A regional civil protection agency needs a folding tricopter survey drone with a stabilised zoom camera. Its teams inspect dykes, slopes and flood damage, often after a walk from the road, so one person must carry the drone and have it flying within minutes. The camera must hold its view while the aircraft leans into the wind, and must look straight down for mapping.

The agency buys by open tender for several years at a time. Crews must be able to replace worn or broken parts with ordinary keys. Unfolding, battery changes and camera changes must need no tools; the propellers may need a key.

It is a premium product: reliability and flight time count for more than price, but the price is still compared with other bids.

The maker is a small builder of unmanned aircraft. It has machining, sheet-metal, printing and electronics rooms, and regular suppliers of castings, forgings, mouldings, extrusions, springs, rubber parts and coatings. It doesn't lay up composites.

| Need | Target or limit |
|---|---|
| Yearly volume | 250 |
| Take-off mass, with camera | 1,700 g at most |
| Hover time, to an empty battery | 32 min |
| Camera unit, exchangeable | up to 300 g |
| Full thrust | at least 2 × weight |
| Folded, camera and propellers off | within 550 × 400 × 150 mm |
| Camera view | held level or straight down with the aircraft leaning 25° any way; pans 140° to each side |
| Camera to flat ground, at any camera angle | at least 15 mm |
| Drifting landing | 30 N sideways at one foot that also carries the whole weight, without damage |
| Weather | flies in light rain |

The designer's answer:

## What the brief fixes

Hover time and mass pull against each other, so I size the rotors first. Adding up the pieces gives about 1,950 g, with 40 g of leads on top. That is over the budget. I therefore work every load at 1,990 g, or 19.5 N, which is 6.5 N per rotor.

The hard knocks come on the ground. A foot 184 mm below the arm's axis catches with 30 N while carrying the whole weight.

## Choices that shape the aircraft

| Question | Chosen | Rejected, and why |
|---|---|---|
| Propellers | three of 381 mm (15 inch) | 305 mm (12 inch): hover power rises to about 260 W, and 115 Wh lasts 27 min |
| Arms | the two front arms fold | fixed arms: about 630 mm across the tips, against 400 allowed |
| Fold joint | slanted swivel | upright hinge: it spares the lock the thrust, but the wires must bend round the pin |
| Yaw | tail rotor tilts | second tail motor: about 100 g with propeller and controller, against 22 g for a servo, plus its shaft and cradle |
| Battery | slides into the nose | top hatch: it takes the place of the satellite receiver and flight board |

The rotors stand on a 500 mm triangle, so neighbouring discs clear each other by 119 mm while the tail rotor is level.

## Power for 32 minutes

Each disc is 0.114 m². At 6.5 N the air passes through it at √(6.5 / (2 × 1.225 × 0.114)) = 4.8 m/s, which makes 94 W of ideal power for all three. With 60% for the propellers and 80% for motors and controllers, that becomes 196 W. Radio, camera and boards bring it to about 210 W.

Six cells of 3.7 V and 5.2 Ah hold 115 Wh: 115 / 210 = 0.55 h, or 33 min.

At 6,000 rpm each rotor gives 15 N and needs about 0.29 N·m. The motor peaks at 0.35 N·m.

## A fold that carries its wires

The swivel's axis is level and lies 60° off the arm. Half a turn swings the arm through 120°, until it lies beside the tail with its motor upside down. Two feeds and a signal lead run through the hollow spindle, so they only twist.

- **Lock.** Full thrust acts 102 mm from the axis and turns the joint with 1.5 N·m. A sprung pin 15 mm from the axis, backed by a stop dowel, takes at most 102 N in flight. A foot caught while drifting forward turns the joint off the dowel, less what the weight holds back 96 mm from the axis: 30 × 0.184 − 19.5 × 0.096 = 3.6 N·m, or 240 N on the pin alone. Drifting backward, the two add up to 7.4 N·m, or as much as 7.4 / 0.011 = 670 N on the dowel. The pin's 5° cone removes the free play.
- **Faces.** A wave washer presses the collars together with 100 N. They part at 100 N × 17 mm = 1.7 N·m, and thrust reaches 0.9. A drifting landing does part them, until the washer's last 0.1 mm is used up.

## Tail tilt

With two rotors turning one way and one the other, about 0.13 N·m of drag is left over. The tail cancels it by leaning about 4°. At 35° it gives 6.5 × sin 35° × 0.289 = 1.1 N·m of yaw.

The motor's cradle sits on a 4 mm shaft in two bearings, so thrust bypasses the servo. An Oldham coupling absorbs misalignment between servo and shaft. Pitching the aircraft at 2 rad/s in a hover puts up to 0.3 N·m of gyroscopic torque on the servo, which is rated 0.3 and peaks at 0.9.

## A tail tube that unscrews

A tail tube bonded into the hull would tie the seam together there, and a bent one couldn't be replaced. So a hollow plug is bonded in instead, and three M2.5 screws hold the tube on the plug's spigot, as they do on the pod's.

- **Bending.** A tail foot caught while drifting forward bends the joint with 30 × 0.184 + 19.5 × 0.156 = 8.6 N·m; full thrust reaches 15 × 0.163 = 2.4. The spigot is 24 mm long, so its ends press on the tube with 8.6 / 0.016 = 540 N; the pod's 18 mm would make that 720 N. At its shoulder the plug sees 8.8 N·m / 884 mm³ = 10 MPa, about a fifth of what PA12 bears, and the leg breaks long before it.
- **Twist.** A foot caught sideways twists the tube with 30 × 0.184 = 5.5 N·m, or 360 N at the spigot's surface. That is 120 N a screw: 120 / (2.5 × 0.7) = 69 MPa on the tube's wall, and 120 / (3.5 × 4) = 9 MPa on the nylon round each insert.

## Legs that fold but don't collapse

The sole lies inboard of the pivot, so weight tends to fold the leg. Two hooks on the leg rest on a sprung latch, 13.4 mm from the pivot. A caught foot loads them with (30 × 158 + 20 × 22.5) / 13.4 = 390 N. A finger on the latch's nose frees the leg.

## Holding the camera still

Pan, roll and pitch each have a direct-drive hollow motor with an encoder.

| Axis | Range | Rated torque | What that holds |
|---|---|---|---|
| Pan | ±160° | 0.025 N·m | 300 g, 20 mm off the axis, at 25° of lean |
| Roll | ±35° | 0.015 N·m | 170 g, 9 mm out of balance |
| Pitch | 120° down to 30° up | 0.015 N·m | 120 g, 12 mm out of balance |

A slip ring inside the pan motor saves the wires from twisting. Four rubber mounts of 2 N/mm carry the unit. With 0.33 kg on them they resonate up and down near 25 Hz, and pass about a fifth of a hover's 65 Hz shake in that direction. A threaded ring releases the camera by hand.

## Materials and processes at 250 a year

Only the three large shells and the legs justify moulds.

| Pieces | Material | Process | What it asks of the shape |
|---|---|---|---|
| Belly, shoulder | PA6-GF30 | injection moulding | 1.3 mm wall, 1° draft, split in the arms' plane |
| Cover | PC-ABS | injection moulding | the same wall and draft |
| Legs | PA6-GF30 | injection moulding | open channel, 0.5° draft |
| Frame, battery housing, tail plug, pod and yoke, end caps, camera case | PA12 | powder printing | walls mostly 1 to 1.5 mm |
| Arm and tail tubes | 6061-T6 | sawn tube, drilled; front ones notched | Ø32 × 0.7 |
| Swivel collars, tilt cradle | 6061-T6 | milling | few set-ups |
| Lock ring, payload socket | 6061-T6 | turning | bores reached from one end |
| Motor mounts, bulkheads, latches | 6061-T6 | laser | flat outlines |
| Pan and roll arms | A356 | investment casting | milled motor seats |
| Heat spreader | 6063-T6 | sawn profile | constant section |
| Gaskets, pads | foam | laser | flat outlines |

Glass-filled nylon at 1.3 mm is over twice as stiff in bending as printed PA12 at 1.5 mm.

**Bought:** motors, propellers, controllers, servo, cells and protection board, connectors, slip ring, radio, satellite receiver, range sensors, camera block, rubber mounts, bearings and fasteners.

## Wires

Each controller lies in its arm and draws from the power board through bullet plugs. The pack's blade socket has floating contacts, and rails centre the pack before the blades meet. Satellite compass, forward range sensor and height sensor each have their own bus.

## Assembly and service

1. Bond belly and shoulder over the stub plugs and tail plug; fill and paint.
2. Fit the forward range sensor, radio and camera socket, then lower in the frame with its boards.
3. Build the swivels, bond on the arm tubes, and fit the locks.
4. Slide each front motor, with mount, controller and end cap, into its tube, and hold it with two side screws. Add the front legs.
5. Screw on the tail tube; fit the tail pod, yoke, cradle and leg, then the cover.
6. Lock on the gimbal, slide in the battery, and fit the propellers.

A motor, leg, tail pod or tail tube comes off again with ordinary keys.

## Check against the brief

| Target | Verdict |
|---|---|
| 1,700 g | **Missed:** about 1,990 g with leads, by estimate. A lighter hull needs laminates, which this shop doesn't make; a smaller pack loses flight time. Before bidding we must ask the agency whether it takes 1,990 g; if not, 290 g must come out of the whole aircraft, worked out piece by piece against the hover time |
| 32 min hover | To be tested: 33 min calculated, almost no reserve; if a hover falls short, weight must come out |
| 300 g camera unit | Met for the mounts: 8 mm high, they sag 0.4 mm in a hover and 0.9 mm at full thrust. The drawn unit's own mass must still be added up against 300 g |
| Thrust 2 × weight | Met: 45 / 19.5 = 2.3 |
| Folded size | Met: 490 × 357 × 123 mm |
| Camera view | Met in range: pan reaches 160° of the 140° asked, and a lean of 25° needs at most 115° down, 25° up and 25° of roll. But a front leg stands in the level view at about 58° of pan to either side, and a front rotor's disc crosses that view when the aircraft leans 25° that way. The flight program, which isn't part of the model, must therefore turn the nose toward the subject, while the pan axis holds the view on it, and a flight must show how wide a picture stays clear between the front discs |
| 15 mm above ground | Met: about 22 mm at the worst roll and pitch |
| Drifting landing | To be tested: calculated stress is about 66 MPa in the leg's shank and 110 MPa in the latch, the lock pin's cone must stay seated under 240 N, the stop dowel's seat must be worked out for 670 N, and the tail tube's screws must stay tight |
| Light rain | To be tested: the battery's doorway has no seal; water drains by the camera opening, and the boards are varnished |
| No tools | Met for arms, legs and battery; to be tested for the camera, whose lock ring is smooth outside and should get a knurl |
| Repair with ordinary keys | Met for motors, legs, tail pod, tail tube and front arms, which unscrew. Missed for what is bonded into the hull: the plugs of arms and tail, the forward range sensor, the antennas, and the radio with its heat spreader. Sensor, antennas and radio need screwed seats, and we must ask the agency whether a broken plug may cost a hull |
| One person, flying within minutes | Met for carrying, at about 2 kg; the time is to be tested, with two arms, three legs, camera, battery and six propeller screws to see to |
| Price | Not costed: the pieces, and the moulds' share at 250 a year, must be priced before we bid |

The other weak spot is the gimbal. With both arms, its lowest natural frequency is estimated at 70 Hz, close to the 65 Hz of a hover. So near, the arms enlarge a shake up to 1 / (1 − (65 / 70)²) = 7 times, which undoes what the rubber mounts take out. The pan and roll arms must become stiffer, or the mounts softer, and a flight test has to prove it.

The model that follows still has the full mass, which holds up its release until the agency has accepted it or the weight is out.

design.py (build123d, millimetres) builds the pieces and their assembly, and ends with product, the parts list, where each made piece names the folder of its shop programs. Its other words: bodies: what moves as one, the first standing still; joins: how the copies of a body hold; joints: a tree, each at 0 in the pose drawn; stops: copies that meet at the end of a range; springs: their two ends; cables: drawn only; order: each copy with the way it comes from, and how far; show: about six seconds of the product at work; limbs: a latch, tab or flap that bends as part of its piece; yearly: how many are made in a year; spec: the ratings, loads, sizes and flows of such a product; drives: what moves each axis; tools: tool points with their payload; balances: it walks, flies, swims or balances. Part 1 of 5:

FILE: design.py
"""Folding survey tricopter with a three-axis gimbal camera. The nose points to -y."""
import math
from functools import cache

from build123d import *


# ---------------------------------------------------------------- skeleton
ROTOR_SPACING = 500
ROTOR_R = ROTOR_SPACING / math.sqrt(3)
ARM_Z = 184  # the arms' axes above the floor; heights in the body and the arms count from here
LEFT, RIGHT, TAIL = 210, 330, 90  # headings of the arms
FRONT, ARMS = (LEFT, RIGHT), (LEFT, RIGHT, TAIL)
SWIVEL_R = 171
SLANT = 60  # of the swivel's axis to its arm: half a turn lays the arm beside the tail
TAIL_LEAN, TILT_RANGE, TILT_STOP = 5, 35, 40  # the range and the stops
PROP_HEADING, PROP_PARK = {LEFT: 38, RIGHT: 6, TAIL: 2}, 18  # a propeller is turned this far off its arm for folding
GIMBAL_Y, GIMBAL_Z = 10, -113.5  # where the pan, roll and pitch axes cross

# ---------------------------------------------------------------- fasteners
CLEAR = {2: 2.2, 2.2: 2.4, 2.5: 2.7, 3: 3.2}  # ISO 273, fine
WIDE_CLEAR = {2: 2.6, 2.5: 3.1}  # ISO 273, coarse: for screws that lie far apart in mouldings and prints
INSERT_L = {2: 3, 2.5: 4, 3: 4}  # heat-set inserts, each 1 mm larger than its thread
PILOT_D, BOSS_D = 1.7, 5.5  # for ST2.2 tapping screws in nylon
HEAD_WELL_D, HUB_GRIP = 4.2, 2.5  # for a sunk M2 cap screw: its well, and what it clamps
GLUE = 0.1

# ---------------------------------------------------------------- hull and cover
WALL = 1.5  # of sintered pieces
SHELL, DRAFT = 1.3, 1
SHUT_OFF = 5  # the lean of a core's end, where it shuts on the cavity
CORNER_R = 0.7  # where two walls of a moulding meet
FLOOR_BLEND, SINK_RUN_OUT = 8, 5  # inside the belly, the floor and the heat spreader's flat run out in the wall
FEATHER_TRIM, FEATHER_RUN_OUT = 1.4, 0.4  # a wall that is cut aslant ends in a land of 0.8 at its tip, which runs out toward the tube's sides
# The hull is two mouldings, belly and shoulder, bonded in the arms' plane; the seam is then filled, and the hull painted as one
# Rows: height, half width, length ahead of the centre, length behind it. The lengths behind
HULL_ROWS = ((-53, 27, 25, 25), (-49.5, 44, 41, 41), (-45, 57, 53, 53), (-40, 68, 63, 63), (-34, 80, 74, 73), (-28, 90, 83, 81), (-21, 97, 93, 87.5),
             (-14, 100, 103, 91), (-7, 101, 114, 92.5), (0, 101.5, 120, 93), (7, 101, 114, 92.5), (14, 100, 103, 92), (22, 98, 91, 91))
COVER_ROWS = ((23, 97.2, 90.2, 90.2), (30, 87, 81, 81), (36, 76.5, 71, 71), (42, 64, 59.5, 59.5), (47, 51.5, 48, 48), (51, 39, 36, 36), (54, 25, 23, 23))
COVER_EDGE_H = 0.7  # the cover's rim ends in a land, and not in a knife edge
BELLY_Z, RIM_Z, COVER_Z, NOSE_Y = HULL_ROWS[0][0], HULL_ROWS[-1][0], COVER_ROWS[0][0] - COVER_EDGE_H, -HULL_ROWS[9][2]
RIM_A, RIM_B = HULL_ROWS[-1][1:3]
LEDGE_W, LEDGE_Z, RIM_W = 6, (19.4, 20.9), 1.2  # the gasket's seat
GATE_TAB_X, GATE_TAB_T, GATE_TAB_W = 89.5, 1.5, 10  # the shoulder's two gates stand on tabs inside the ledge, where their vestige meets nothing
GASKET_T, GASKET_PLAY = 2, 0.3  # squeezed to 1.4
SPINE_W, SPINE_TOP, SPINE_CROWN, SPINE_FLANK, SPINE_END = 60, 58, 1.5, 12, (88, 24)
SPINE_FOOT, SPINE_LEAN = -85.5, 32
SCOOP_Y, SCOOP_R, SCOOP_LEAN, SCOOP_H = -79.5, 50, 5, 14  # finger room at both battery tabs
SEAM_LIP_T, SEAM_LIP_H, SEAM_LIP_PLAY, SEAM_LIP_Y, SEAM_LIP_X = 0.9, 2, 0.2, -24, 24  # the belly's lip laps inside the shoulder
# Ahead of that lip, each stub plug laps the seam from inside: its sleeve lines the stub, and a strap runs from the lip, round the stub's root, to the battery's doorway
STRAP_T, STRAP_GLUE, STRAP_LAP, STRAP_END_PLAY = 1.7, 0.2, 12, 0.7
STUB_PEG_R, TAIL_PEG_R, SHELL_PEG_D, SHELL_PEG_H = 153.5, 104, 3.4, 2.5  # pegs of both shells set the depth and the clocking of stub plugs and tail plug
COVER_SCREWS = [(x, y) for y in (-66, 66) for x in (-56, 56)]
COVER_SEAT_Z, COVER_POST_D, COVER_WELL_D, COVER_LAND = 24.3, 7, 5.4, 4.2
SEALING_WASHER = (2.2, 5, 0.3)  # nylon, under each cover screw
BELLY_SCREWS = [(x, y) for y in (-48, 35) for x in (-53, 53)]
BELLY_SEAT_Z, BELLY_POST_Z, BELLY_POST_D, BELLY_WELL_D, BELLY_WELL_BLEND = -32, -30, 8.4, 5.6, 1.5
STUB_WALL, STUB_ROOT, STUB_BLEND = 1.5, 74, 3.5
TAIL_PLUG_R, TAIL_STUB_R, SPIGOT_L = 92, 114, 18  # where the tail's plug starts, and where its socket ends and the tube starts
LUG_R, LUG_D = 78, 7  # where the frame is screwed to the shoulder
CHIN_TOP, CHIN_FOOT = (30, -80.5, -26), (15.5, -75, -51)  # half width, front, height
CHIN_RIM, CHIN_BACK, BEZEL_Y, BEZEL_T, BEZEL_PLAY = 2, -28, -73, 1.5, 0.2
WINDOW_W, WINDOW_H, WINDOW_R, WINDOW_T, WINDOW_Z, WINDOW_LAND = 21, 13, 2, 2, -42, 2.5
SENSOR_W, SENSOR_H, SENSOR_T, SENSOR_EYES, EYE_D, BAFFLE_W = 22, 13, 7, (-4.5, 4.5), 6, 2.4
ANTENNA_X, ANTENNA_Y, ANTENNA_Z, ANTENNA_SIZE = 88, 12, -2, (12, 40, 0.6)  # a dipole stands upright on each side of the battery, and radiates to every heading

# ---------------------------------------------------------------- battery
PACK_W, PACK_H, PACK_R, PACK_WALL, PACK_PLAY = 93, 43.2, 1.5, 1.2, 0.6
PACK_JOINT_Y, PACK_LAP, PACK_BACK_Y, SLEEVE_WALL = -57, 5, 45, 1
PACK_OVERTRAVEL = 1.4  # from its latched place to the bay's back wall: more than the scatter of nose, sleeve and frame with the barbs' undercut
TAB_W, TAB_SLIT, TAB_ROOT, TAB_END_Y, TAB_SWING = 27.6, 0.8, (-98, 17), -60, 3.8
TAB_UNDERSIDE = [(-96.5, 17.3), (-91, 19.3), (TAB_END_Y, 20.3)]  # a tab is thickest at its knee
TAB_LIP_YS, TAB_LIP_H = (-91.4, -89.6), 2  # what the fingers pull by
BARB_Y, BARB_H, BARB_UNDERCUT, CATCH_BAR_T = -64, 2.4, 18, 2.4  # barb and catch are hooked, so that a pull on the pack draws the barb in deeper
TRAY_T = 1  # a tray under each tab stops its swing, and drains rain out by the slits
PACK_KEY = (6, 8, 8)  # one back corner is notched, so that the pack can't reach the blades upside down
LAMP_XS, LAMP_W, LAMP_T, LAMP_Z = (-12.3, -4.1, 4.1, 12.3), 5.6, 2, 9.8
BUTTON_W, BUTTON_H, BUTTON_Z, BUTTON_BACK_Y, BUTTON_TRAVEL = 32.4, 8.4, 0.5, -109, 0.25
PLUNGER_D, BUTTON_PAD_T, BUTTON_PAD_FITTED = 4, 2, 1.4  # a foam pad takes up the tolerances between button and switch
GAUGE_Y, GAUGE_SIZE, GAUGE_HOLES, SWITCH_H = -91, (54, 28), [(-22.5, 0), (22.5, 0)], 4.3
GAUGE_PADS = (12, -10)  # the lead from the protection board
CELL_SIZE, CELL_COUNT, CELL_FRONT_Y = (90, 80, 5.3), 6, -50  # taped into a stack, which lies against both sides of the sleeve
CELL_TAB_XS, CELL_TAB, CELL_TAB_END = (-24, 24), (14, 0.2), 1  # the tabs pass through the protection board, and are soldered behind it
CELL_TAB_FOLD = (2.4, 3.4)  # each tab has a fold, so long and so high, which gives as the cells swell
PAD_SIZE, PAD_T = (6, 70), 5.5  # foam strips hold the stack by its edges, and leave its faces 4.7 each to swell into
BUMPER_SIZE, BUMPER_T, BUMPER_FITTED, BUMPER_POST_XS = (28, 30), 3, 2, (29, 35)  # foam holds the cells lengthwise
GAUGE_LEAD, GAUGE_LEAD_X = (41, 17.5), 44.5  # where it passes the splash wall; it then lies in the sleeve's corner, outside a foam strip
GAUGE_FUSE, GAUGE_FUSE_SIZE = (34.5, 6), (3.2, 4.6, 1.2)  # on the protection board, where the gauge's lead starts
GUARD_Y, GUARD_SIZE, GUARD_PAD_T = 35, (74, 36, 3), 6  # the protection board is stuck to the stack by a foam block, and rides with it
SOCKET_YS, SOCKET_EAR, SOCKET_EAR_XS, SOCKET_BOSS_L = (PACK_BACK_Y - 4.5, PACK_BACK_Y + 4.5), (44, 2.5), (-19, 19), 5  # the blade socket is screwed into the sleeve's back, and hangs on soft leads
BLADE_SLOT_L, BLADE_END_PLAY = 8.5, 0.6  # the blades stand 6.5 in, and this far from the slots' ends when the pack is pushed right home
BLADE_XS, BLADE_BLOCK, BLADE_SIZE = (-10, -6, -2, 2, 6, 10), (30, 10), (0.8, 5)  # the battery connector
BLADE_FLOAT, BLADE_FUNNEL, BLADE_CONTACT_W, BLADE_CONTACT_ZS = 0.6, 0.8, 3.5, (-4.5, -2.5)  # the socket's sprung contacts follow a blade so far to each side

# ---------------------------------------------------------------- frame and electronics
BAY_W, BAY_H = PACK_W + 2 * PACK_PLAY, PACK_H + 2 * PACK_PLAY
BAY_FRONT_Y, BAY_BACK_Y, FRAME_T, STRUT_W = -68, PACK_BACK_Y + PACK_OVERTRAVEL, 1.4, 11
RAIL_W, RAIL_H, RAIL_LEAD_IN, RAIL_X, RAIL_Z = 2.5, 0.25, 8, 43.5, -18.5  # rails at the pack's corners centre it to 0.35 before it meets the blades, and carry it
BAY_PAD_D, BAY_PAD_T, BAY_PAD_FITTED, BAY_PADS = 12, 6.5, 5.2, [(-32, 0), (32, 0)]  # foam keeps the pack pressed on its barbs
DECK_Z = BAY_H / 2 + FRAME_T
BOARD_T, THIN_BOARD_T, PAD_PITCH = 1.6, 1, 3.6
POWER_Y, POWER_SIZE = PACK_BACK_Y + 10, (76, 38)
POWER_HOLES = [(x, z) for x in (-34, 34) for z in (-15, 15)]
POWER_FEEDS = {RIGHT: (-33, 0), LEFT: (33, 0), TAIL: (0, -13.5)}  # wire pairs to the speed controllers
FEED_PITCH, FEED_HOLE_D, FEED_PLUG_D, FEED_PLUG_L, WIRE_CLIP_X, WIRE_CLIP = 6, 1.6, 4, 11, 56.5, (4, 10)
FEED_PADS = {h: [(x + pole * FEED_PITCH / 2, z) if h == TAIL else (x, z + pole * FEED_PITCH / 2) for pole in (1, -1)] for h, (x, z) in POWER_FEEDS.items()}  # plus, minus
POWER_PLUGS = {"flight": (16, 13), "payload": (-16, 13), "servo": (-9.4, -11.6)}
FLIGHT_Y, FLIGHT_Z, FLIGHT_SIZE = 9, 34, (66, 58)
FLIGHT_HOLES = [(x, y) for x in (-29, 29) for y in (-25, 25)]
FLIGHT_PLUGS = {"power": (-15, 24.5), TAIL: (0, 24.5), "radio": (15, 24.5), LEFT: (-28.5, -10), RIGHT: (28.5, -10), "gimbal": (-28.5, 8), "range": (28.5, 8), "satellite": (0, -24.5)}
PLUG_H = 4.5
SINK_Y, SINK_Z, SINK_LEAN = 62.4, -34.6, 30  # the radio's heat spreader lies outside, on a flat of the belly, in the rotors' wash
SINK_SIZE, SINK_RECESS, SINK_T, SINK_FIN_T, SINK_FIN_H, SINK_FINS, SINK_LAND = (51, 47), (53, 53), 1.2, 1, 5, 9, 2.5
RADIO_SIZE = (44, 40, 6.5)
GNSS_Y, GNSS_TABLE_Z, GNSS_SIZE = -38, 29, (25, 25, 8)
ESC_SIZE = (30, 14, 5)

# ---------------------------------------------------------------- swivel: z along its axis, x to the collar's outer tip
COLLAR_D, STUB_COLLAR_T, ARM_COLLAR_T = 34, 6, 2.6  # their hard anodised faces are greased, and bear on each other
ARM_COLLAR_TOP, STUB_END_Z = ARM_COLLAR_T, -STUB_COLLAR_T - GLUE
COLLAR_SCREWS = [(11, 9.5), (11, -9.5), (28, 0)]  # in the arm collar; the stub collar has them half a turn on
COLLAR_PEGS, COLLAR_PEG_D, COLLAR_POCKET_H = [(-21, 8), (-21, -8)], 9, 4
COLLAR_POCKETS, COLLAR_POCKET_D, COLLAR_FLOOR = [(10, 7.5), (10, -7.5)], 7, 3  # they lighten the stub collar
ARM_PEGS, ARM_PEG_D, ARM_PEG_H = [(20, 7.5), (20, -7.5)], 7, 2  # with the bond they take a landing's shear off the inserts
CSK_D = 5.7  # ISO 10642 M2.5
SPINDLE_THREAD, SPINDLE_D, SPINDLE_HEAD_D, SPINDLE_HEAD_T, SPINDLE_AF, SPINDLE_RELIEF = 14, 16, 20, 1.5, 8, (12.6, 1.6)  # M14 x 1
BUSH_D, BUSH_FLANGE_D, BUSH_FLANGE_T, PRESS, RUNNING_PLAY, JOURNAL_PLAY = 18, 20.4, 1, 0.06, 0.06, 0.04
BUSH_FOOT = BARREL_FOOT = 0.2  # bush and lock barrel end short of the running face
WAVE_BORE, WAVE_D, WAVE_T, WAVE_FREE, WAVE_FITTED, WAVES = 16.2, 20, 0.5, 0.9, 0.6, 3  # a wave washer under the spindle's head presses the collars together
STOP_R, STOP_GROOVE_W, STOP_GROOVE_H, STOP_DOWEL_D = 11, 2.4, 2, 2
PLUG_L, PLUG_END_T, PLUG_WALL = 12, 5.5, 1.2
LOCK_R, LOCK_PIN_D, LOCK_DEPTH, LOCK_TRAVEL = 15, 4, 3, 3.4  # the pin rides on the stub collar's face from one hole to the other
LOCK_TAPER, LOCK_TAKE_UP = 5, 0.5  # its nose is a self-locking cone, which seats in the hole's mouth and can follow wear so far
BARREL_SEAT_D, BARREL_PRESS, BARREL_D, BARREL_BORE, BARREL_ROOF, BARREL_TOP = 7.5, 0.04, 9, 5.5, 13, 14.5
PISTON_TOP, STEM_D, STEM_THREAD, KNOB_D, KNOB_H = 3.5, 3.8, 2.5, 10, 9
KNOB_Z = BARREL_TOP + LOCK_TAKE_UP
LOCK_SPRING = dict(wire=0.5, outer=5.2, active_coils=6, free_length=14, fitted_length=BARREL_ROOF - PISTON_TOP)

# ---------------------------------------------------------------- arms: x runs outward from the rotor's axis
TUBE_D, TUBE_BORE, TUBE_END = 32, 30.6, 24
SWIVEL_X = SWIVEL_R - ROTOR_R
GLUE_HOLE_X, GLUE_HOLE_D = -75, 1.5
BARREL_HOLE_X, KEY_HOLE_X, SIDE_HOLE_D = SWIVEL_X - 8.5, SWIVEL_X + 9, 12  # for the lock barrel, and for the key that unscrews the spindle
GROMMET_D, GROMMET_BORE, GROMMET_FLANGE, GROMMET_SKIN = 15, 9, 1, 1  # it shuts the key's hole
SEAT_Z, SEAT_T, SEAT_W, NOTCH_R = 8.5, 2.5, 24.4, 24
SHELF_X, SHELF_W, ESC_X = -64, 16, -49
POST_D, POST_T, POST_RIM, POST_FLOOR_Z = TUBE_BORE - 2 * GLUE, 4, 3, -8.5  # two bulkheads that fit the tube carry each motor's plate
POST_SCREW_YS, POST_EAR, CAP_SCREWS = (-9, 9), (6.5, 4), [(-5.5, -11), (5.5, -11)]
POST_TOP = SEAT_Z - SEAT_T
LEG_SCREW_XS = (-18, 20.5)
POST_SCREWS = [(x, y) for x in LEG_SCREW_XS for y in POST_SCREW_YS]
SHAFT_HOLE_D, LEAD_SLOT, LEAD_SLOT_Y = 8, (8, 3.5), 8
MOTOR_D, MOTOR_H, MOTOR_PCD, MOTOR_SHAFT_D, STATOR_D = 46.5, 19, 25, 4, 40  # four M3 on 25
MOTOR_HOLES = [(MOTOR_PCD / 2 * math.cos(math.radians(a)), MOTOR_PCD / 2 * math.sin(math.radians(a))) for a in (45, 135, 225, 315)]
PROP_D, HUB_D, HUB_T, PROP_HOLES = 381, 26, 4, [(-6, 0), (6, 0)]  # two M3, 12 apart
PLATE_D, PLATE_T, PLATE_CHAMFER = 25, 2.5, 0.6
# Rows: radius, chord, pitch angle, thickness, height of mid chord, its lead.
BLADE_ROWS = ((8.5, 18, 0, 3.4, 2, 0), (16, 17, 3, 3.4, 2, 0), (24, 20, 9, 3.2, 1.9, 0), (35, 29, 19, 2.6, 1.5, -1), (48, 35, 16, 2.4, 1.7, -2), (70, 36, 13, 2.2, 2.3, -2),
              (100, 32, 10, 1.9, 3, -1), (130, 26, 8.5, 1.6, 3.2, 0), (160, 20, 7.5, 1.3, 3.3, 0), (180, 15, 7, 1.1, 3.3, -1), (PROP_D / 2, 7, 7, 0.8, 3.3, -3))
CAP_L, CAP_BAND, CAP_NOSE_D, CAP_WALL, CAP_SPIGOT_L = 43.5, 4, 10.5, 1.3, TUBE_END - LEG_SCREW_XS[1] - POST_T / 2
TIP_L, TIP_END_D, TIP_ROUND, TIP_STEM_D, TIP_STEM_L = 7, 7, 2.5, 7, 5
LIGHT_X, LIGHT_D, LIGHT_PADS_R = 25.5, 16, 4.5  # the light board, from the cap's base

# ---------------------------------------------------------------- tail
TAIL_DROP = 22  # the keel hangs the rear leg lower than the front ones
YOKE_X, YOKE_GAP_X, YOKE_PLATE_T, KEEL_W, KEEL_TOP = 31, 26, 3, 16, -27
YOKE_SCREWS = [(y * s, z) for y, z in ((10.5, 6), (11.5, -24)) for s in (-1, 1)]
YOKE_SPIGOT_D, YOKE_SPIGOT_L, CAP_SCREW_X, WIRE_PORT_Z = 26, 6, 3.2, -13
BEARING_D, BEARING_W, TILT_SHAFT_D = 9, 4, 4  # 684-2RS
BEARING_SEAT_D = 9.3  # the bearings are bonded in with a shaft through both, which lines them up
CRADLE_X, CRADLE_LUG_L, CRADLE_LUG_W = 22, 8, 10
STOP_PEG_D, STOP_PEG_Y = 6, 10.5
GUSSET_T, GUSSET_TOP, GUSSET_END_X = 3, -4, -2
SHAFT_XS, SHAFT_FLAT, SHAFT_FLAT_L, CLIP_GROOVE = (-38, 33), 1.6, 4, (3.2, 0.65)  # DIN 6799 3.2
COUPLING_X, COUPLING_D, SHAFT_HUB_D, COUPLING_SCREW_X = -49, 14, 10, -34.3  # an Oldham coupling: it takes up 0.8 between the servo's axis and the shaft's
HUB_PILOT_L, HUB_PILOT_PLAY = 5, 0.4  # a collar of the yoke keeps the shaft's hub on the axis until the shaft is in
SHAFT_CHAMFERS, HUB_CHAMFER, TENON_BEVEL = (0.8, 0.3), 0.3, 0.6  # lead-ins: the shaft finds the hub's bore, and the hub's tongue the disc's slot
TENON_W, TENON_H, TENON_PLAY, COUPLING_DISC_T, COUPLING_DISC_BORE, COUPLING_END_PLAY = 3, 2.5, 0.03, 6.6, 5.5, 0.2
SPLINE_D, SPLINE_ROOT_D, SPLINE_TEETH, SPLINE_L, SPLINE_PLAY = 4.8, 4.3, 20, 3, 0.04  # the servo's 20-tooth spline
SET_SCREW_XS = (COUPLING_SCREW_X, CRADLE_LUG_L / 2 - CRADLE_X, CRADLE_X - CRADLE_LUG_L / 2)
SERVO_X, SERVO_CASE, SERVO_OFFSET, SERVO_EAR_T, SERVO_HOLES = -57, (12, 23, 27.5), -5.3, 2.5, (8.6, -19.2)
POD_END_X, POD_ROWS = WALL - YOKE_X, ((-59, TAIL_DROP), (-68, 19), (-77, 11.5), (-86, 4), (-95, 0.5))  # place, depth of the belly
POD_FRONT_X = POD_ROWS[-1][0]
# Rows: place, angle from straight down. The screws draw the pod's spigot against the tube where thrust and landings press it: up at its root, down at its tip.
POD_SCREWS = ((-108.5, 0), (-100, -120), (-100, 120))
TUBE_SCREWS, PLUG_SPIGOT_L = ((-155.5, 0), (-169.5, -120), (-169.5, 120)), 24  # the hull's plug holds the tube's other end in the same way, on a longer spigot
TAIL_ESC_X, TAIL_ESC_Z, POD_SHELF_W = -133, 12.5, 8  # the controller comes out with the pod; a gap pad passes its heat to the tube, in the rotor's wash
DOWN_SENSOR_X, DOWN_SENSOR_Z, EYE_HOLE_D = -125, -12, 7.5  # the height sensor lies far behind the gimbal's sweep
TAIL_TUBE_L = ROTOR_R + POD_FRONT_X - TAIL_STUB_R

# ---------------------------------------------------------------- legs: x outward and z up from the pivot
PIVOT_X, PIVOT_Z = 16, -26
LEG_W, LEG_CHEEK, LEG_WEB, LEG_TOP = 16, 2.1, 2.6, 8.3
LEG_FOLD = {LEFT: 78.4, RIGHT: 78.4, TAIL: 87}  # until the foot lies on the arm
LEG_SHOULDER, LEG_EAR, LEG_WAIST = (16.8, 3), [(-6, 0), (-4.5, -6), (-1.5, -8)], (4.8, -39)
LEG_DRAFT, SHANK_WEB, LEG_WEB_ZS, ANKLE_ZS = 0.5, 4, (-20, -30, -35), (-106, -125)  # the web thickens and runs out in the solid shank; the ankle is cored
CHANNEL_NECK_ZS, CHANNEL_NECK_W = (-20, -33), 4.6  # the channel narrows into the slot
LEG_HEEL, LEG_ANKLE, LEG_TOE, FOOT_TOP = (-14.8, -125), (-15.3, -108), (-28, -122), -127.3
LEG_SLOT_Z, LEG_SLOT, CHEEK_SLOT, CHEEK_DIMPLE, CHEEK_DIMPLE_H = -36, (6.5, 4), (3, -8), (-1.3, 4.4), 0.8
FOOT_PIN, FOOT_PIN_D, FOOT_PIN_L, FOOT_LOBE_R, KNUCKLE_R, KNUCKLE_W = (-30, FOOT_TOP), 2, 16, 5, 3, 4.2
FOOT_HEEL_X, SOLE_XS, SOLE_Z, SOLE_T = -15.2, (-27, -18), -ARM_Z - PIVOT_Z, 2
FOOT_WS, FOOT_WINDOW_WS = (20, 16.4), (12, 11)  # at the top and at the sole
BRACKET_XS, BRACKET_W, BRACKET_Z, LUG_W, LUG_SCREW_SEAT = (-42, 17), 14, 8.5, LEG_W - 2 * LEG_CHEEK - 0.4, -2
BRACKET_LUG, LUG_BROW_X = [(-8.3, 3), (-7, -1.5), (-4, -4.5), (3, -8.5), (9, -7), (11.4, 2.3)], 11.2  # over the latch it stands back for the leg's hooks
LATCH_Z, LATCH_T, LATCH_XS = 3.7, 2.5, (1.3, 14.9, 20.2)  # its back, its shoulders, and its nose, which is still proud of the leg when they let go
LATCH_W, LATCH_SHOULDER_W, LATCH_NOSE_W = 8.4, 6, 2.4
LATCH_TRAVEL, LATCH_BORE_X, LATCH_SEAT_PLAY, LATCH_PLAY = 3.4, -7.5, 0.1, 0.3
HOOK_XS, HOOK_GAP, HOOK_ROOT_R = (11.8, 13.1), 3.2, 0.9  # their inner face, at the latch and at the top: an opening leg pushes the latch in with it
LATCH_SPRING = dict(wire=0.3, outer=2.8, active_coils=8, free_length=10.5, fitted_length=LATCH_XS[0] - LATCH_BORE_X)
DISC_BORE, DISC_D, DISC_T, DISC_FREE, DISC_FITTED = 3.2, 6, 0.3, 0.45, 0.35  # the disc spring, whose friction holds the folded leg

# ---------------------------------------------------------------- gimbal: from the crossing of its axes
RING_D, RING_Z, RING_H, RING_LIP, RING_BORE = 43, 53.5, 9, 2, 36.6
SOCKET_THREAD, SOCKET_BORE, SOCKET_TOP, SOCKET_FLANGE_D, SOCKET_FLANGE_T, SOCKET_PCD = 40, 36, 79.5, 47.5, 3, 43  # M40 x 1
BASE_FLANGE_D, BASE_FLANGE_T, BASE_BORE, BASE_ROOF_T, BASE_RIM_BORE, BASE_TOP, KEY_Z = 38.6, 2, 33, 2, 26, 71.5, 69.4
BASE_WIRE_D, BASE_CSK_D, KEY_DOWEL_D, DOWEL_PRESS, KEY_FLOOR_R = 11, 4.6, 2.5, 0.02, BASE_RIM_BORE / 2 - 1
RING_SEAL = (38.5, 1)  # an O-ring, squeezed 20% in the lock ring: its friction keeps the ring from shaking loose
RING_GROOVE_D, RING_GROOVE_W, LEAD_IN_L, LEAD_IN_ANGLE = 40.2, 1.5, 0.8, 20  # its groove is the thread's relief too; the base's flange enters it by a lead-in, ISO 3601-2
BASE_SEAT_Z, LEAD_IN_H = RING_Z + RING_LIP + BASE_FLANGE_T, LEAD_IN_L * math.tan(math.radians(LEAD_IN_ANGLE))
GIMBAL_BOARD_D, GIMBAL_BOARD_PCD, CONTACT_SIZE = 35, 30, (14, 5)
CONTACT_GRID, CONTACT_TAIL, CONTACT_HOLE_D = (2.54, 2.54, 5, 2), (0.7, 3), 1  # the tails end 1.5 above the base and its countersunk screws
SLIP_RING_D, SLIP_RING_L, SLIP_RING_HUB = 6.5, 13.5, (6.8, 2)  # in the pan motor's shaft, so that no wire twists with the pan axis
DAMPERS = [(x, y) for x in (-24, 24) for y in (-24, 24)]
DAMPER_D, DAMPER_H, DAMPER_PLATE_T, BELLY_HOLE_D = 8, 8, 1.5, 45.5
DAMPER_ARM_W, FENCE_R, FENCE_T, FENCE_PLAY = 9, 27, 1, 1.2  # two fences of the belly take the hand's torque on the lock ring
PAN_MOTOR, SMALL_MOTOR = dict(d=32, pcd=16, bore=7), dict(d=22, pcd=14, bore=5)
GIMBAL_MOTOR_L, HUB_WIRE_D, ROTOR_PCD, PAN_FACE_Z = 12, 5, 14, 54
PAN_HUB_D, PAN_HUB_T, PAN_ARM_W = 21.5, 5, 17.5
CAN_D, CAN_BORE, CAN_GAP, CAN_FLOOR, CAN_SKIRT, CAN_CAP_T = 25.5, 22.5, 0.4, 2, 4, 1.2
CAN_L = GIMBAL_MOTOR_L + CAN_FLOOR + CAN_SKIRT
CAN_WIRE_D = SMALL_MOTOR["bore"] + 4.4
ROLL_FACE_Y, ROLL_HUB_T, ROLL_BAR_T, ROLL_BAR_H, PITCH_FACE_X = 47.5, 5.1, 4.5, 13, -39  # the roll motor and its arm
GROOVE_W, PAN_GROOVE_H, ROLL_GROOVE_H = 3, 2.4, 3  # the wires lie bedded in silicone, in the arms' backs
PAN_RANGE, ROLL_RANGE, PITCH_RANGE, OVERTRAVEL = (-160, 160), (-35, 35), (-120, 30), 4  # the camera can look straight down with the nose 30 degrees up; each axis meets a stop so far past its range
PAN_DOWEL_D, PAN_DOWEL_L, PAN_DOWEL_R, PAN_DOWEL_ANGLE, PAN_TRACK_W = 1.5, 6, 17.15, 70, 4
CAN_LUG_L, CAN_LUG_ARC, CAN_LUG_PLAY = 2.4, 24, 0.4
PAN_ARM_BACK, PAN_ARM_BELLY = [(25.5, 53), (ROLL_FACE_Y + CAN_L, 15.5)], [(57.5, 15.4), (27, 43), (9, 49)]
CAMERA_X, CAMERA_W, CAMERA_H, CAMERA_CORNER, CAMERA_WALL, CAMERA_BLEND = 4.5, 59, 52.6, 6, 1.3, 1
CAMERA_YS, CAMERA_FACE, CAMERA_BACK = (-34, -27, 28, 34), (47, 39.5), (43, 34)  # face, start and end of the full section, back; the back
FIN_X = CAMERA_X + CAMERA_W / 2 - CAMERA_CORNER
FIN_PITCH, FIN_GROOVE_W, FIN_GROOVE_H, FIN_COUNT, BEVEL_GROOVES, FIN_POCKET_H = 3.1, 1.5, 2.3, 12, 6, 2.7
FIN_SCREWS, FIN_SCREW_SEAT = [(y, z) for y in (-23, 24) for z in (-21.2, 21.2)], 2.5
LENS_RING_D, LENS_RING_H, LENS_MOUTH_D, LENS_BORE, LENS_SPIGOT_D, GLASS_D, GLASS_T = 34, 5, 30, 20.5, 26, 22, 1
CASE_RIBS, CASE_RIB_T, CASE_RIB_PLAY = 8, 1, 0.5  # the pitch boss runs on inside the case, up to the camera block, and ribs tie it to all four walls
BLOCK_XS, BLOCK_YS, BLOCK_H, BLOCK_SCREWS = (-12, 27.5), (-25, 20.5), 34, [(7.5, -14), (7.5, 12)]

# ================================================================ helpers
CUT = Mode.SUBTRACT
STANDING = (Align.CENTER, Align.CENTER, Align.MIN)
TO_RIGHT, TO_FRONT = Plane.YZ.location, Plane.XZ.location  # each turns z that way
TO_LEFT, TO_REAR = Plane(x_dir=(0, -1, 0), z_dir=(-1, 0, 0), origin=(0, 0, 0)).location, Plane(x_dir=(-1, 0, 0), z_dir=(0, 1, 0), origin=(0, 0, 0)).location
DOWN = Rot(180, 0, 0)
UP, UNDER, OUT, IN, AFT, AHEAD = (0, 0, 1), (0, 0, -1), (1, 0, 0), (-1, 0, 0), (0, 1, 0), (0, -1, 0)


def polar(r, angle):
    return r * math.cos(math.radians(angle)), r * math.sin(math.radians(angle))


def bolt_circle(d, count, start=45):
    return [polar(d / 2, start + k * 360 / count) for k in range(count)]


def rod(d, z0, z1, mode=Mode.ADD):
    """A cylinder along z at each of the current locations."""
    with Locations((0, 0, min(z0, z1))):
        Cylinder(d / 2, abs(z1 - z0), align=STANDING, mode=mode)


def bore(d, z0, z1):
    rod(d, z0, z1, CUT)


def peg(d, tip, root, mode=Mode.ADD):
    """A boss or a core pin with draft: d at its tip, and wider toward its root."""
    radii = (d / 2, d / 2 + abs(root - tip) * math.tan(math.radians(DRAFT)))
    with Locations((0, 0, min(tip, root))):
        Cone(*(radii if tip < root else radii[::-1]), abs(root - tip), align=STANDING, mode=mode)


def block(xs, ys, zs, mode=Mode.ADD):
    """A box between pairs of coordinates; a single number is a size about the centre."""
    spans = [sorted(v) if isinstance(v, tuple) else (-v / 2, v / 2) for v in (xs, ys, zs)]
    with Locations(tuple(a for a, b in spans)):
        Box(*(b - a for a, b in spans), align=Align.MIN, mode=mode)


def insert_seat(thread, mouth, room=1):
    """The hole of a heat-set insert, downward from its mouth, with room for the screw's tip."""
    bore(thread + 1, mouth, mouth - INSERT_L[thread])
    bore(CLEAR[thread], mouth, mouth - INSERT_L[thread] - room)


def outline(points, plane=Plane.XZ, radii=None):
    """A polygon on a plane; radii rounds the corners with those numbers."""
    with BuildSketch(plane) as sketch:
        with BuildLine():
            Polyline(*points, close=True)
        make_face()
        for k, radius in (radii or {}).items():
            fillet(sketch.vertices().sort_by_distance(points[k])[0], radius)
    return sketch.sketch


def oval(z, half_width, ahead, behind):
    plane = Plane.XY.offset(z)
    return Wire([Edge.make_ellipse(half_width, behind, plane, 0, 180), Edge.make_ellipse(half_width, ahead, plane, 180, 360)])


def eased(rows):
    """The rows, with one more half way between each two, on a smooth curve through them."""
    def slope(k, i):
        a, b = rows[max(k - 1, 0)], rows[min(k + 1, len(rows) - 1)]
        return (b[i] - a[i]) / (b[0] - a[0])
    between = [tuple((a[i] + b[i]) / 2 + (b[0] - a[0]) * (slope(k, i) - slope(k + 1, i)) / 8 for i in range(len(a))) for k, (a, b) in enumerate(zip(rows, rows[1:]))]
    return sorted([*rows, *between])


@cache
def lens(rows, wall=0.0, lower=0.0):
    """The smooth body through rows; with a wall, the room inside it, open at its wide end."""
    rows, sections = eased(rows), []
    for k, row in enumerate(rows):
        a, b = rows[max(k - 1, 0)], rows[min(k + 1, len(rows) - 1)]
        slopes = [(b[i] - a[i]) / (b[0] - a[0]) for i in (1, 2, 3)]
        rise = wall * slopes[0] / math.hypot(1, slopes[0])
        sections.append(oval(row[0] + rise - lower, *(size - wall * math.hypot(1, s) + s * rise for size, s in zip(row[1:], slopes))))
    return Solid.make_loft(sections)


def slanted(d, z0, z1):
    """The length of an arm's cylinder that lies between two planes square to the swivel's axis."""
    with BuildPart() as length:
        with Locations(Rot(0, SLANT, 0)):
            Cylinder(d / 2, 2 * ROTOR_R)
        split(bisect_by=Plane.XY.offset(z0))
        split(bisect_by=Plane.XY.offset(z1), keep=Keep.BOTTOM)
    return length.part


def feather(d, z, inner=False):
    """What comes off a slanted tube that ends at the height z, square to that end: outside its long side, or inside its short side."""
    with BuildPart() as trim:
        with BuildSketch(Plane.XY.offset(z)):
            with Locations((z * math.tan(math.radians(SLANT)) - FEATHER_TRIM, 0)):
                Rectangle(2 * d, 2 * d, align=(Align.MAX if inner else Align.MIN, Align.CENTER))
                Ellipse(d / 2 / math.cos(math.radians(SLANT)), d / 2 + (-FEATHER_RUN_OUT if inner else FEATHER_RUN_OUT), mode=Mode.INTERSECT if inner else CUT)
        extrude(amount=FEATHER_TRIM, both=True)
        drafted_end(Pos(0, 0, z + FEATHER_TRIM), SHUT_OFF)
    return trim.part


def creases(part, xs, ys, zs):
    """The long curved edges, left and right, whose middles lie within these spans."""
    middles = [(edge, edge.position_at(0.5)) for edge in part.edges().filter_by(GeomType.BSPLINE) if edge.length > 10]
    return [edge for edge, p in middles if all(low <= v <= high for v, (low, high) in zip((abs(p.X), p.Y, p.Z), (xs, ys, zs)))]


def roots(part, posts, d):
    """The curved edges round posts or wells that stand at these places."""
    return [edge for edge in part.edges().filter_by(GeomType.BSPLINE) if any(math.dist(tuple(edge.position_at(0.5))[:2], post) < d for post in posts)]


def swivel(heading):
    """Where a swivel lies in the body."""
    hand = 1 if heading == RIGHT else -1
    return Plane(polar(SWIVEL_R, heading), polar(1, heading - hand * (90 - SLANT)), polar(1, heading + hand * SLANT)).location


def sector(radii, angles, z0, z1, mode=Mode.ADD):
    """A piece of a ring about z, at each of the current locations."""
    (inner, outer), (start, end) = radii, angles
    with BuildPart(mode=Mode.PRIVATE) as piece:
        revolve(outline([(inner, z0), (outer, z0), (outer, z1), (inner, z1)], Plane.XZ.rotated((0, 0, start))), Axis.Z, end - start)
    add(piece.part, mode=mode)


def coil(spring):
    with BuildPart() as tube:
        rod(spring["outer"], 0, spring["fitted_length"])
        bore(spring["outer"] - 2 * spring["wire"], 0, spring["fitted_length"])
    return tube.part


def bare_board(size, holes, thickness=BOARD_T):
    with BuildPart() as board:
        with BuildSketch():
            RectangleRounded(*size, 3)
            with Locations(*holes):
                Circle(CLEAR[2.2] / 2, mode=CUT)
        extrude(amount=thickness)
    return board.part


# ================================================================ body
def chin_outline(inset, y, top=CHIN_TOP[2]):
    """The chin's trapezoid, drawn in by inset."""
    (wide, _, high), (narrow, _, low) = CHIN_TOP, CHIN_FOOT
    flare = (wide - narrow) / (high - low)
    half = lambda z: narrow + flare * (z - low) - inset * math.hypot(1, flare)
    corners = [(-half(low + inset), low + inset), (half(low + inset), low + inset), (half(top), top), (-half(top), top)]
    return outline(corners, Plane.XZ.offset(-y), {0: 4 - inset, 1: 4 - inset})


def rim_ring(outer, inner, z):
    """A band along the hull's rim, between two insets."""
    with BuildSketch(Plane.XY.offset(z)) as band:
        Ellipse(RIM_A - outer, RIM_B - outer)
        Ellipse(RIM_A - inner, RIM_B - inner, mode=CUT)
    return band.sketch


def drafted_end(place, draft=DRAFT):
    """Cuts a stub off at the place's xy plane, whose y is upright, with draft to either side of the seam."""
    for way in (-1, 1):
        split(bisect_by=Plane(place * Rot(way * draft, 0, 0)), keep=Keep.BOTTOM)


@cache
def hull_skin():
    """The lens with its three stubs, solid."""
    stubs = []
    for heading in ARMS:
        with BuildPart() as stub:
            with Locations(Rot(0, 0, heading) * TO_RIGHT * Rot(0, 0, 180 * (heading == RIGHT))):
                rod(TUBE_D + 2 * (GLUE + SHELL) * (heading == TAIL), STUB_ROOT, SWIVEL_R + TUBE_D)
            drafted_end(Pos(0, TAIL_STUB_R) * TO_REAR if heading == TAIL else swivel(heading) * Pos(0, 0, STUB_END_Z))
        stubs.append(stub.part)
    with BuildPart() as skin:
        add(lens(HULL_ROWS))
        add(stubs)
        fillet([e for e in skin.edges().filter_by(GeomType.BSPLINE) if -TUBE_D < e.position_at(0.5).Z < RIM_Z - 2 and abs(e.position_at(0).Z - e.position_at(1).Z) <= TUBE_D + 3], STUB_BLEND)
        add([swivel(heading) * feather(TUBE_D, STUB_END_Z) for heading in FRONT], mode=CUT)
    return skin.part


@cache
def hull_room():
    """The room in the hull, with the stubs' bores."""
    with BuildPart() as room:
        add(lens(HULL_ROWS, SHELL))
        for heading in ARMS:
            along, (d, end) = Rot(0, 0, heading) * TO_RIGHT, (TUBE_D + 2 * GLUE, TAIL_STUB_R + 5) if heading == TAIL else (TUBE_D - 2 * STUB_WALL, SWIVEL_R + TUBE_D)
            with BuildPart():
                with Locations(along):
                    rod(d, STUB_ROOT, end + 1)
                drafted_end(along * Pos(0, 0, end), SHUT_OFF)
        add([swivel(heading) * feather(TUBE_D - 2 * STUB_WALL, STUB_END_Z, inner=True) for heading in FRONT])
    return room.part


def doorway(z):
    """The battery's way in, from the seam to z. It has no seal: spray drains by the gimbal's opening, and the boards are varnished."""
    jamb, seam = BAY_W / 2, BAY_W / 2 + BAY_H / 2 * math.tan(math.radians(DRAFT))
    with BuildPart() as way:
        extrude(outline([(-seam, 0), (seam, 0), (jamb, z), (-jamb, z)], Plane.XZ.offset(-BAY_FRONT_Y)), amount=BAY_FRONT_Y - NOSE_Y + 5, dir=(0, -1, 0))
    return way.part


def scoop(z, way, grow=0.0):
    """The hollow for a finger, from the battery's side at z upward (way 1) or downward."""
    radii = SCOOP_R + grow, SCOOP_R + grow + SCOOP_H * math.tan(math.radians(SCOOP_LEAN))
    with BuildPart() as hollow:
        with Locations((0, SCOOP_Y - SCOOP_R, z + way * SCOOP_H / 2)):
            Cone(*radii[::way], SCOOP_H)
    return hollow.part


def shell_pegs(way):
    """Leaves a peg in each stub's room: in the belly for way -1, in the shoulder for 1."""
    for heading in ARMS:
        r, root, high = (TAIL_PEG_R, TUBE_D / 2 + GLUE, SHELL) if heading == TAIL else (STUB_PEG_R, TUBE_D / 2 - STUB_WALL, SHELL_PEG_H)
        with Locations(polar(r, heading)):
            peg(SHELL_PEG_D, way * (root - high), way * (root + 0.5), CUT)


@cache
def seam_lip():
    """Along both flanks and round the back; below the seam it runs out in the belly's wall."""
    _, half_width, ahead, behind = HULL_ROWS[9]
    section = lambda z, inset: oval(z, half_width - inset, ahead - inset, behind - inset)
    outer, inner, foot = SHELL + SEAM_LIP_PLAY, SHELL + SEAM_LIP_PLAY + SEAM_LIP_T, HULL_ROWS[6][0]
    with BuildPart() as lip:
        extrude(Face(section(0, outer)), amount=SEAM_LIP_H, dir=UP)
        extrude(Face(section(0, 0)), amount=-foot, dir=UNDER)
        add(Solid.make_loft([section(foot, inner + (SEAM_LIP_H - foot) * math.tan(math.radians(DRAFT))), section(SEAM_LIP_H, inner)]), mode=CUT)
        split(bisect_by=Plane((0, SEAM_LIP_Y, 0), z_dir=(0, *polar(1, 2 * DRAFT))))  # it ends short of the stubs and the tail's socket
        extrude(outline([(-SEAM_LIP_X, SEAM_LIP_H), (SEAM_LIP_X, SEAM_LIP_H), (SEAM_LIP_X - 1, foot), (1 - SEAM_LIP_X, foot)]), amount=2 * half_width, both=True, mode=CUT)
    return lip.part


def on_sink(size, z0, z1, radius=0.0):
    """An upright, drafted prism over a rectangle of the heat spreader's plane, between two planes parallel to that; it is wider at z0, and radius rounds its edges at z1."""
    with BuildPart() as prism:
        with BuildSketch(Plane.XY.offset(SINK_Z)) as plan:
            with Locations((0, SINK_Y)):
                RectangleRounded(size[0], size[1] * math.cos(math.radians(SINK_LEAN)), 1 + radius)
        extrude(plan.sketch.moved(Pos(0, 0, math.copysign(25, z0 - z1))), amount=50, dir=UP if z0 < z1 else UNDER, taper=DRAFT)
        split(bisect_by=Plane(AT_SINK * Pos(0, 0, min(z0, z1))))
        split(bisect_by=Plane(AT_SINK * Pos(0, 0, max(z0, z1))), keep=Keep.BOTTOM)
        if radius:
            fillet(prism.faces().filter_by(Plane(AT_SINK)).sort_by(Axis.Z)[-1].edges(), radius)
    return prism.part


AT_SINK = Pos(0, SINK_Y, SINK_Z) * Rot(SINK_LEAN, 0, 0)  # z points into the hull
CHIN_WALL_Y, CHIN_SLIDE_L, SILL_Z = BEZEL_Y + BEZEL_T, 70, -BAY_H / 2

def chin_recess():
    """The way of the mould's slide, which leaves to the front."""
    with BuildPart() as recess:
        loft([chin_outline(CHIN_RIM, CHIN_WALL_Y), chin_outline(CHIN_RIM - CHIN_SLIDE_L * math.tan(math.radians(DRAFT)), CHIN_WALL_Y - CHIN_SLIDE_L)])
    return recess.part


def chin_window():
    with BuildPart() as window:
        with BuildSketch(Plane.XZ.offset(-CHIN_WALL_Y)):
            with Locations((0, WINDOW_Z)):
                RectangleRounded(WINDOW_W - 2 * WINDOW_LAND, WINDOW_H - 2 * WINDOW_LAND, 1)
        extrude(amount=-WALL - 0.5)
    return window.part


@cache
def belly_forms():
    """The belly as the mould's cavity shapes it."""
    seat = GIMBAL_Z + SOCKET_TOP - DAMPER_H
    with BuildPart() as chin:
        extrude(chin_outline(0, CHIN_BACK + WALL), amount=NOSE_Y / -2)
        split(bisect_by=Plane((0, *CHIN_FOOT[1:]), z_dir=(0, CHIN_TOP[2] - CHIN_FOOT[2], CHIN_FOOT[1] - CHIN_TOP[1])))
        add(chin_recess(), mode=CUT)
    with BuildPart() as skin:
        add(hull_skin())
        split(bisect_by=Plane.XY, keep=Keep.BOTTOM)
        add(chin.part)
        fillet(creases(skin, (CHIN_FOOT[0], CHIN_TOP[0]), (CHIN_WALL_Y + WALL, CHIN_BACK), (BELLY_Z, CHIN_TOP[2])), CORNER_R)
        back_wall = skin.faces().filter_by(Plane.XZ).sort_by_distance((0, CHIN_WALL_Y, WINDOW_Z))[0]
        fillet([*back_wall.edges(), *creases(skin, (CHIN_FOOT[0], CHIN_TOP[0] - CHIN_RIM), (CHIN_TOP[1], BEZEL_Y), (WINDOW_Z + WINDOW_H / 2, CHIN_TOP[2]))], CORNER_R)
        add(scoop(SILL_Z, -1), mode=CUT)
        add(on_sink(SINK_RECESS, -10, 0, CORNER_R), mode=CUT)
        add(on_sink([size - 2 * SINK_LAND for size in SINK_SIZE], -1, 2 * SHELL), mode=CUT)  # the radio's opening
        with Locations((0, GIMBAL_Y)):
            peg(BELLY_HOLE_D, BELLY_Z + 6, BELLY_Z - 1, CUT)
        with Locations(*BELLY_SCREWS):
            peg(BELLY_WELL_D, BELLY_SEAT_Z, BELLY_Z, CUT)
            bore(WIDE_CLEAR[2.5], BELLY_SEAT_Z, BELLY_POST_Z + 1)
        fillet(roots(skin, BELLY_SCREWS, BELLY_WELL_D), BELLY_WELL_BLEND)
    with BuildPart() as pocket:  # for the range sensor
        extrude(chin_outline(WALL, CHIN_BACK, -30), amount=CHIN_BACK - CHIN_WALL_Y)
        split(bisect_by=Plane((0, CHIN_WALL_Y + WALL, CHIN_FOOT[2] + WALL), z_dir=(0, *polar(1, DRAFT))))
        fillet(pocket.faces().sort_by(Axis.Y)[0].edges().sort_by(Axis.Z)[:-1], CORNER_R)
    with BuildPart() as room:
        add(hull_room())
        split(bisect_by=Plane.XY, keep=Keep.BOTTOM)
        fillet(room.faces().filter_by(Plane.XY).sort_by(Axis.Z)[0].edges(), FLOOR_BLEND)
        sink_floor = on_sink([SINK_RECESS[0] + 2 * SHELL, SINK_RECESS[1] + 2 * SHELL + SINK_RUN_OUT], -10, SHELL)
        add([seam_lip(), scoop(SILL_Z, -1, SHELL), Pos(0, *polar(SINK_RUN_OUT / 2, SINK_LEAN)) * sink_floor], mode=CUT)
        fillet(creases(room, (0, SHELL), (SCOOP_Y, BEZEL_Y), (BELLY_Z, SILL_Z)), CORNER_R)
        fillet(creases(room, (0, SINK_RECESS[0] / 2 + 2 * SHELL), (SINK_Y - SINK_RECESS[1] / 2, SINK_Y + SHELL), (BELLY_Z, SINK_Z)), CORNER_R)
        add(pocket.part)
        shell_pegs(-1)
        with BuildSketch(Plane.XY.offset(seat + DAMPER_H + DAMPER_PLATE_T)):  # fences between the damper plate's arms
            with Locations((0, GIMBAL_Y)):
                Circle(FENCE_R + FENCE_T)
                Circle(FENCE_R, mode=CUT)
                for angle in (45, 135):
                    Rectangle(4 * FENCE_R, DAMPER_ARM_W + 2 * FENCE_PLAY, rotation=angle, mode=CUT)
                Rectangle(math.sqrt(2) * FENCE_R, 4 * FENCE_R, mode=CUT)
        extrude(amount=-21, taper=-0.6, mode=CUT)
        fillet(room.edges(Select.NEW), CORNER_R)
        with Locations(*BELLY_SCREWS):
            peg(BELLY_POST_D, BELLY_POST_Z, BELLY_Z, CUT)
        fillet(roots(room, BELLY_SCREWS, BELLY_POST_D), CORNER_R)
        for x, y in DAMPERS:
            with Locations((x, y + GIMBAL_Y)):
                peg(LUG_D, seat, BELLY_Z, CUT)
                rod(4, seat - INSERT_L[3], seat)
                rod(CLEAR[3], seat - INSERT_L[3] - (1.2 if y > 0 else 4.5), seat)
        for way in (-1, 1):  # ribs carry the antennas' lower halves
            with BuildSketch(Plane.XY.offset(ANTENNA_Z)):
                with Locations((way * (ANTENNA_X + 0.65), ANTENNA_Y)):
                    Rectangle(0.8, ANTENNA_SIZE[0] + 2)
            extrude(amount=-36, taper=-0.6, mode=CUT)
    return skin.part, room.part


def make_belly():
    skin, room = belly_forms()
    with BuildPart() as belly:
        add(skin)
        add(room, mode=CUT)
        add([doorway(SILL_Z), chin_window()], mode=CUT)
        add(split(seam_lip(), Plane.XY, mode=Mode.PRIVATE))
    return belly.part


LUGS = [polar(LUG_R, heading) for heading in ARMS]


@cache
def shoulder_forms():
    """The shoulder as the mould's cavity shapes it."""
    with BuildSketch(Plane.XY.offset(LEDGE_Z[0])) as hatch:
        Ellipse(RIM_A - LEDGE_W, RIM_B - LEDGE_W)
        with Locations(*COVER_SCREWS):
            Circle(COVER_POST_D / 2 + 0.5, mode=CUT)
        for heading in ARMS:  # tongues that carry the frame
            with Locations(Rot(0, 0, heading) * Pos(LUG_R + 10, 0)):
                SlotCenterToCenter(20, STRUT_W, mode=CUT)
        Rectangle(2 * GATE_TAB_X, 2 * RIM_B, mode=Mode.INTERSECT)  # at both flanks the ledge widens, without a notch, to carry the gates' tabs
    with BuildPart() as skin:
        add(hull_skin())
        split(bisect_by=Plane.XY)
        with BuildSketch(Plane.XY.offset(LEDGE_Z[1])):
            Ellipse(RIM_A - RIM_W, RIM_B - RIM_W)
        extrude(amount=5, mode=CUT)
        extrude(hatch.sketch, amount=5, mode=CUT)
        for way in (-1, 1):
            block((way * GATE_TAB_X, way * (GATE_TAB_X + GATE_TAB_T)), GATE_TAB_W, (LEDGE_Z[1], COVER_Z))
        with Locations(*COVER_SCREWS):
            rod(COVER_POST_D, LEDGE_Z[1], COVER_Z)
            insert_seat(2, COVER_Z, 1.5)
        with Locations(*LUGS):
            rod(LUG_D, LEDGE_Z[1], BAY_H / 2)
            insert_seat(2.5, BAY_H / 2, 1.5)
    with BuildPart() as room:
        add(hull_room())
        split(bisect_by=Plane.XY)
        split(bisect_by=Plane.XY.offset(LEDGE_Z[0]), keep=Keep.BOTTOM)
        fillet(room.faces().sort_by(Axis.Z)[-1].edges(), CORNER_R)
        shell_pegs(1)
        with Locations(*COVER_SCREWS):
            peg(COVER_POST_D - 0.6, COVER_Z - 5.5, RIM_Z, CUT)
        with Locations(*LUGS):
            peg(LUG_D, BAY_H / 2 - 6.5, RIM_Z, CUT)
    return skin.part, room.part


def make_shoulder():
    skin, room = shoulder_forms()
    with BuildPart() as shoulder:
        add(skin)
        add(room, mode=CUT)
        add(doorway(RIM_Z + 1), mode=CUT)
    return shoulder.part


def seam_strap():
    """The right one with its sleeve, in the body; it is symmetric about the seam, so that it serves on the left too."""
    d, along = TUBE_D - 2 * (STUB_WALL + GLUE), Rot(0, 0, RIGHT) * TO_RIGHT
    with BuildPart() as sleeve:
        with Locations(along):
            rod(d, STUB_ROOT, SWIVEL_R + TUBE_D)
        split(bisect_by=Plane(swivel(RIGHT)).offset(-STUB_COLLAR_T - PLUG_L), keep=Keep.BOTTOM)
        split(bisect_by=Plane.XY)
    with BuildPart() as strap:
        add(lens(HULL_ROWS, SHELL + STRAP_GLUE))
        block((BAY_W / 2 + 2 * STRAP_END_PLAY, ROTOR_R), (-ROTOR_R, SEAM_LIP_Y - STRAP_END_PLAY), (0, STRAP_LAP), Mode.INTERSECT)
        add(sleeve.part)
        add(lens(HULL_ROWS, SHELL + STRAP_GLUE + STRAP_T), mode=CUT)
        with Locations(along):
            bore(d - 2 * PLUG_WALL, STUB_ROOT, SWIVEL_R + TUBE_D)
        mirror(about=Plane.XY)
    return strap.part


def make_stub_plug():
    d, face = TUBE_D - 2 * (STUB_WALL + GLUE), -STUB_COLLAR_T
    with BuildPart() as wire_port:
        with Locations(Pos(-4, 0, face - PLUG_END_T / 2) * Rot(0, 30, 0)):
            rod(12, -8, 8)
        split(bisect_by=Plane.XY.offset(face - PLUG_END_T))
    with BuildPart() as plug:
        add(slanted(d, face - PLUG_L, face))
        add(slanted(d - 2 * PLUG_WALL, face - PLUG_L - 1, face - PLUG_END_T), mode=CUT)
        add([wire_port.part, feather(d, face)], mode=CUT)
        add(swivel(RIGHT).inverse() * seam_strap())
        with Locations(*COLLAR_PEGS):
            rod(COLLAR_PEG_D - 0.3, face, face + 2)
        with Locations(*[(-x, y) for x, y in COLLAR_SCREWS]):
            insert_seat(2.5, face, 2)
        peg_x, peg_z = polar(STUB_PEG_R - SWIVEL_R, 90 - SLANT)
        with Locations(*[Pos(peg_x, 0, peg_z) * side for side in (TO_FRONT, TO_REAR)]):
            bore(SHELL_PEG_D + 2 * GLUE, d / 2 - SHELL_PEG_H - GLUE, d)
    return plug.part


def spine(inset):
    """The raised band over the cover: an arch, crowned across, with leaning flanks."""
    reach, low = SPINE_END
    rise = SPINE_TOP - low
    radius = (reach ** 2 + rise ** 2) / (2 * rise)
    half, top, depth = SPINE_W / 2 - inset, SPINE_TOP - inset, 20
    foot = half + depth * math.tan(math.radians(SPINE_FLANK))
    with BuildPart() as band:
        with BuildSketch(Plane.XZ) as section:
            with BuildLine():
                ThreePointArc((-half, top - SPINE_CROWN), (0, top), (half, top - SPINE_CROWN))
                Polyline((half, top - SPINE_CROWN), (foot, top - depth), (-foot, top - depth), (-half, top - SPINE_CROWN))
            make_face()
            fillet(section.vertices().group_by(Axis.Y)[-1], 3 - inset)
        revolve(axis=Axis((0, 0, SPINE_TOP - radius), (1, 0, 0)))
        split(bisect_by=Plane.XY.offset(COVER_Z - inset))
        for way in (-1, 1):  # ends that lean in from the rim
            split(bisect_by=Plane((0, way * (SPINE_FOOT + inset), COVER_Z), z_dir=(0, *polar(1, 90 + way * (-90 - SPINE_LEAN)))))
    return band.part


@cache
def cover_forms():
    """The cover as the mould's cavity shapes it."""
    with BuildPart() as skin:
        add(lens(COVER_ROWS))
        extrude(skin.faces().sort_by(Axis.Z)[0], amount=COVER_EDGE_H)
        add(spine(0))
        add(scoop(COVER_Z - 1, 1), mode=CUT)
        fillet(sorted(creases(skin, (SPINE_W / 2, SPINE_W / 2 + 2), (-RIM_B / 2, RIM_B / 2), (COVER_Z, SPINE_TOP)), key=lambda edge: edge.length)[-4:], CORNER_R)
        with Locations(*COVER_SCREWS):
            peg(COVER_WELL_D, COVER_SEAT_Z, SPINE_TOP, CUT)
            bore(WIDE_CLEAR[2], COVER_Z, COVER_SEAT_Z)
    with BuildPart() as room:
        add(lens(COVER_ROWS, SHELL))
        add(spine(SHELL))
        add(scoop(COVER_Z - 1, 1, SHELL), mode=CUT)
        with BuildSketch(Plane.XY.offset(COVER_Z)):  # leaves a land that bears on the gasket
            Ellipse(RIM_A - COVER_LAND, RIM_B - COVER_LAND)
        extrude(amount=SPINE_TOP, mode=Mode.INTERSECT)
        fillet(creases(room, (0, RIM_A), (-RIM_B, RIM_B), (COVER_Z + COVER_EDGE_H, COVER_SEAT_Z)), CORNER_R)
        with Locations(*COVER_SCREWS):
            peg(COVER_WELL_D + 2 * SHELL, COVER_Z - 1, SPINE_TOP, CUT)
    return skin.part, room.part


def make_cover():
    skin, room = cover_forms()
    with BuildPart() as cover:
        add(skin)
        add(room, mode=CUT)
    return cover.part


def gasket_outline():
    with BuildSketch() as strip:
        add(rim_ring(RIM_W + GASKET_PLAY, LEDGE_W, 0))
        with Locations(*COVER_SCREWS):
            Circle(COVER_POST_D / 2 + GASKET_PLAY, mode=CUT)
        with Locations((0, -RIM_B)):
            Rectangle(BAY_W + 2, RIM_B, mode=CUT)
    return strip.sketch


def make_gasket():
    with BuildPart() as gasket:
        extrude(gasket_outline(), amount=GASKET_T)
    return gasket.part


def pack_key(back, grow, beyond=0.0, mode=Mode.ADD):
    """The block at the upper right corner of the pack's back; it grows toward the pack's middle, and reaches beyond its faces."""
    corner = PACK_W / 2, back, PACK_H / 2
    block(*[(end - size - grow, end + beyond) for end, size in zip(corner, PACK_KEY)], mode)


def barb_face(z, way):
    """A point at a height on the undercut face where a barb meets its catch; way 1 is the upper one."""
    return BARB_Y - (z - PACK_H / 2) * math.tan(math.radians(BARB_UNDERCUT)), way * z
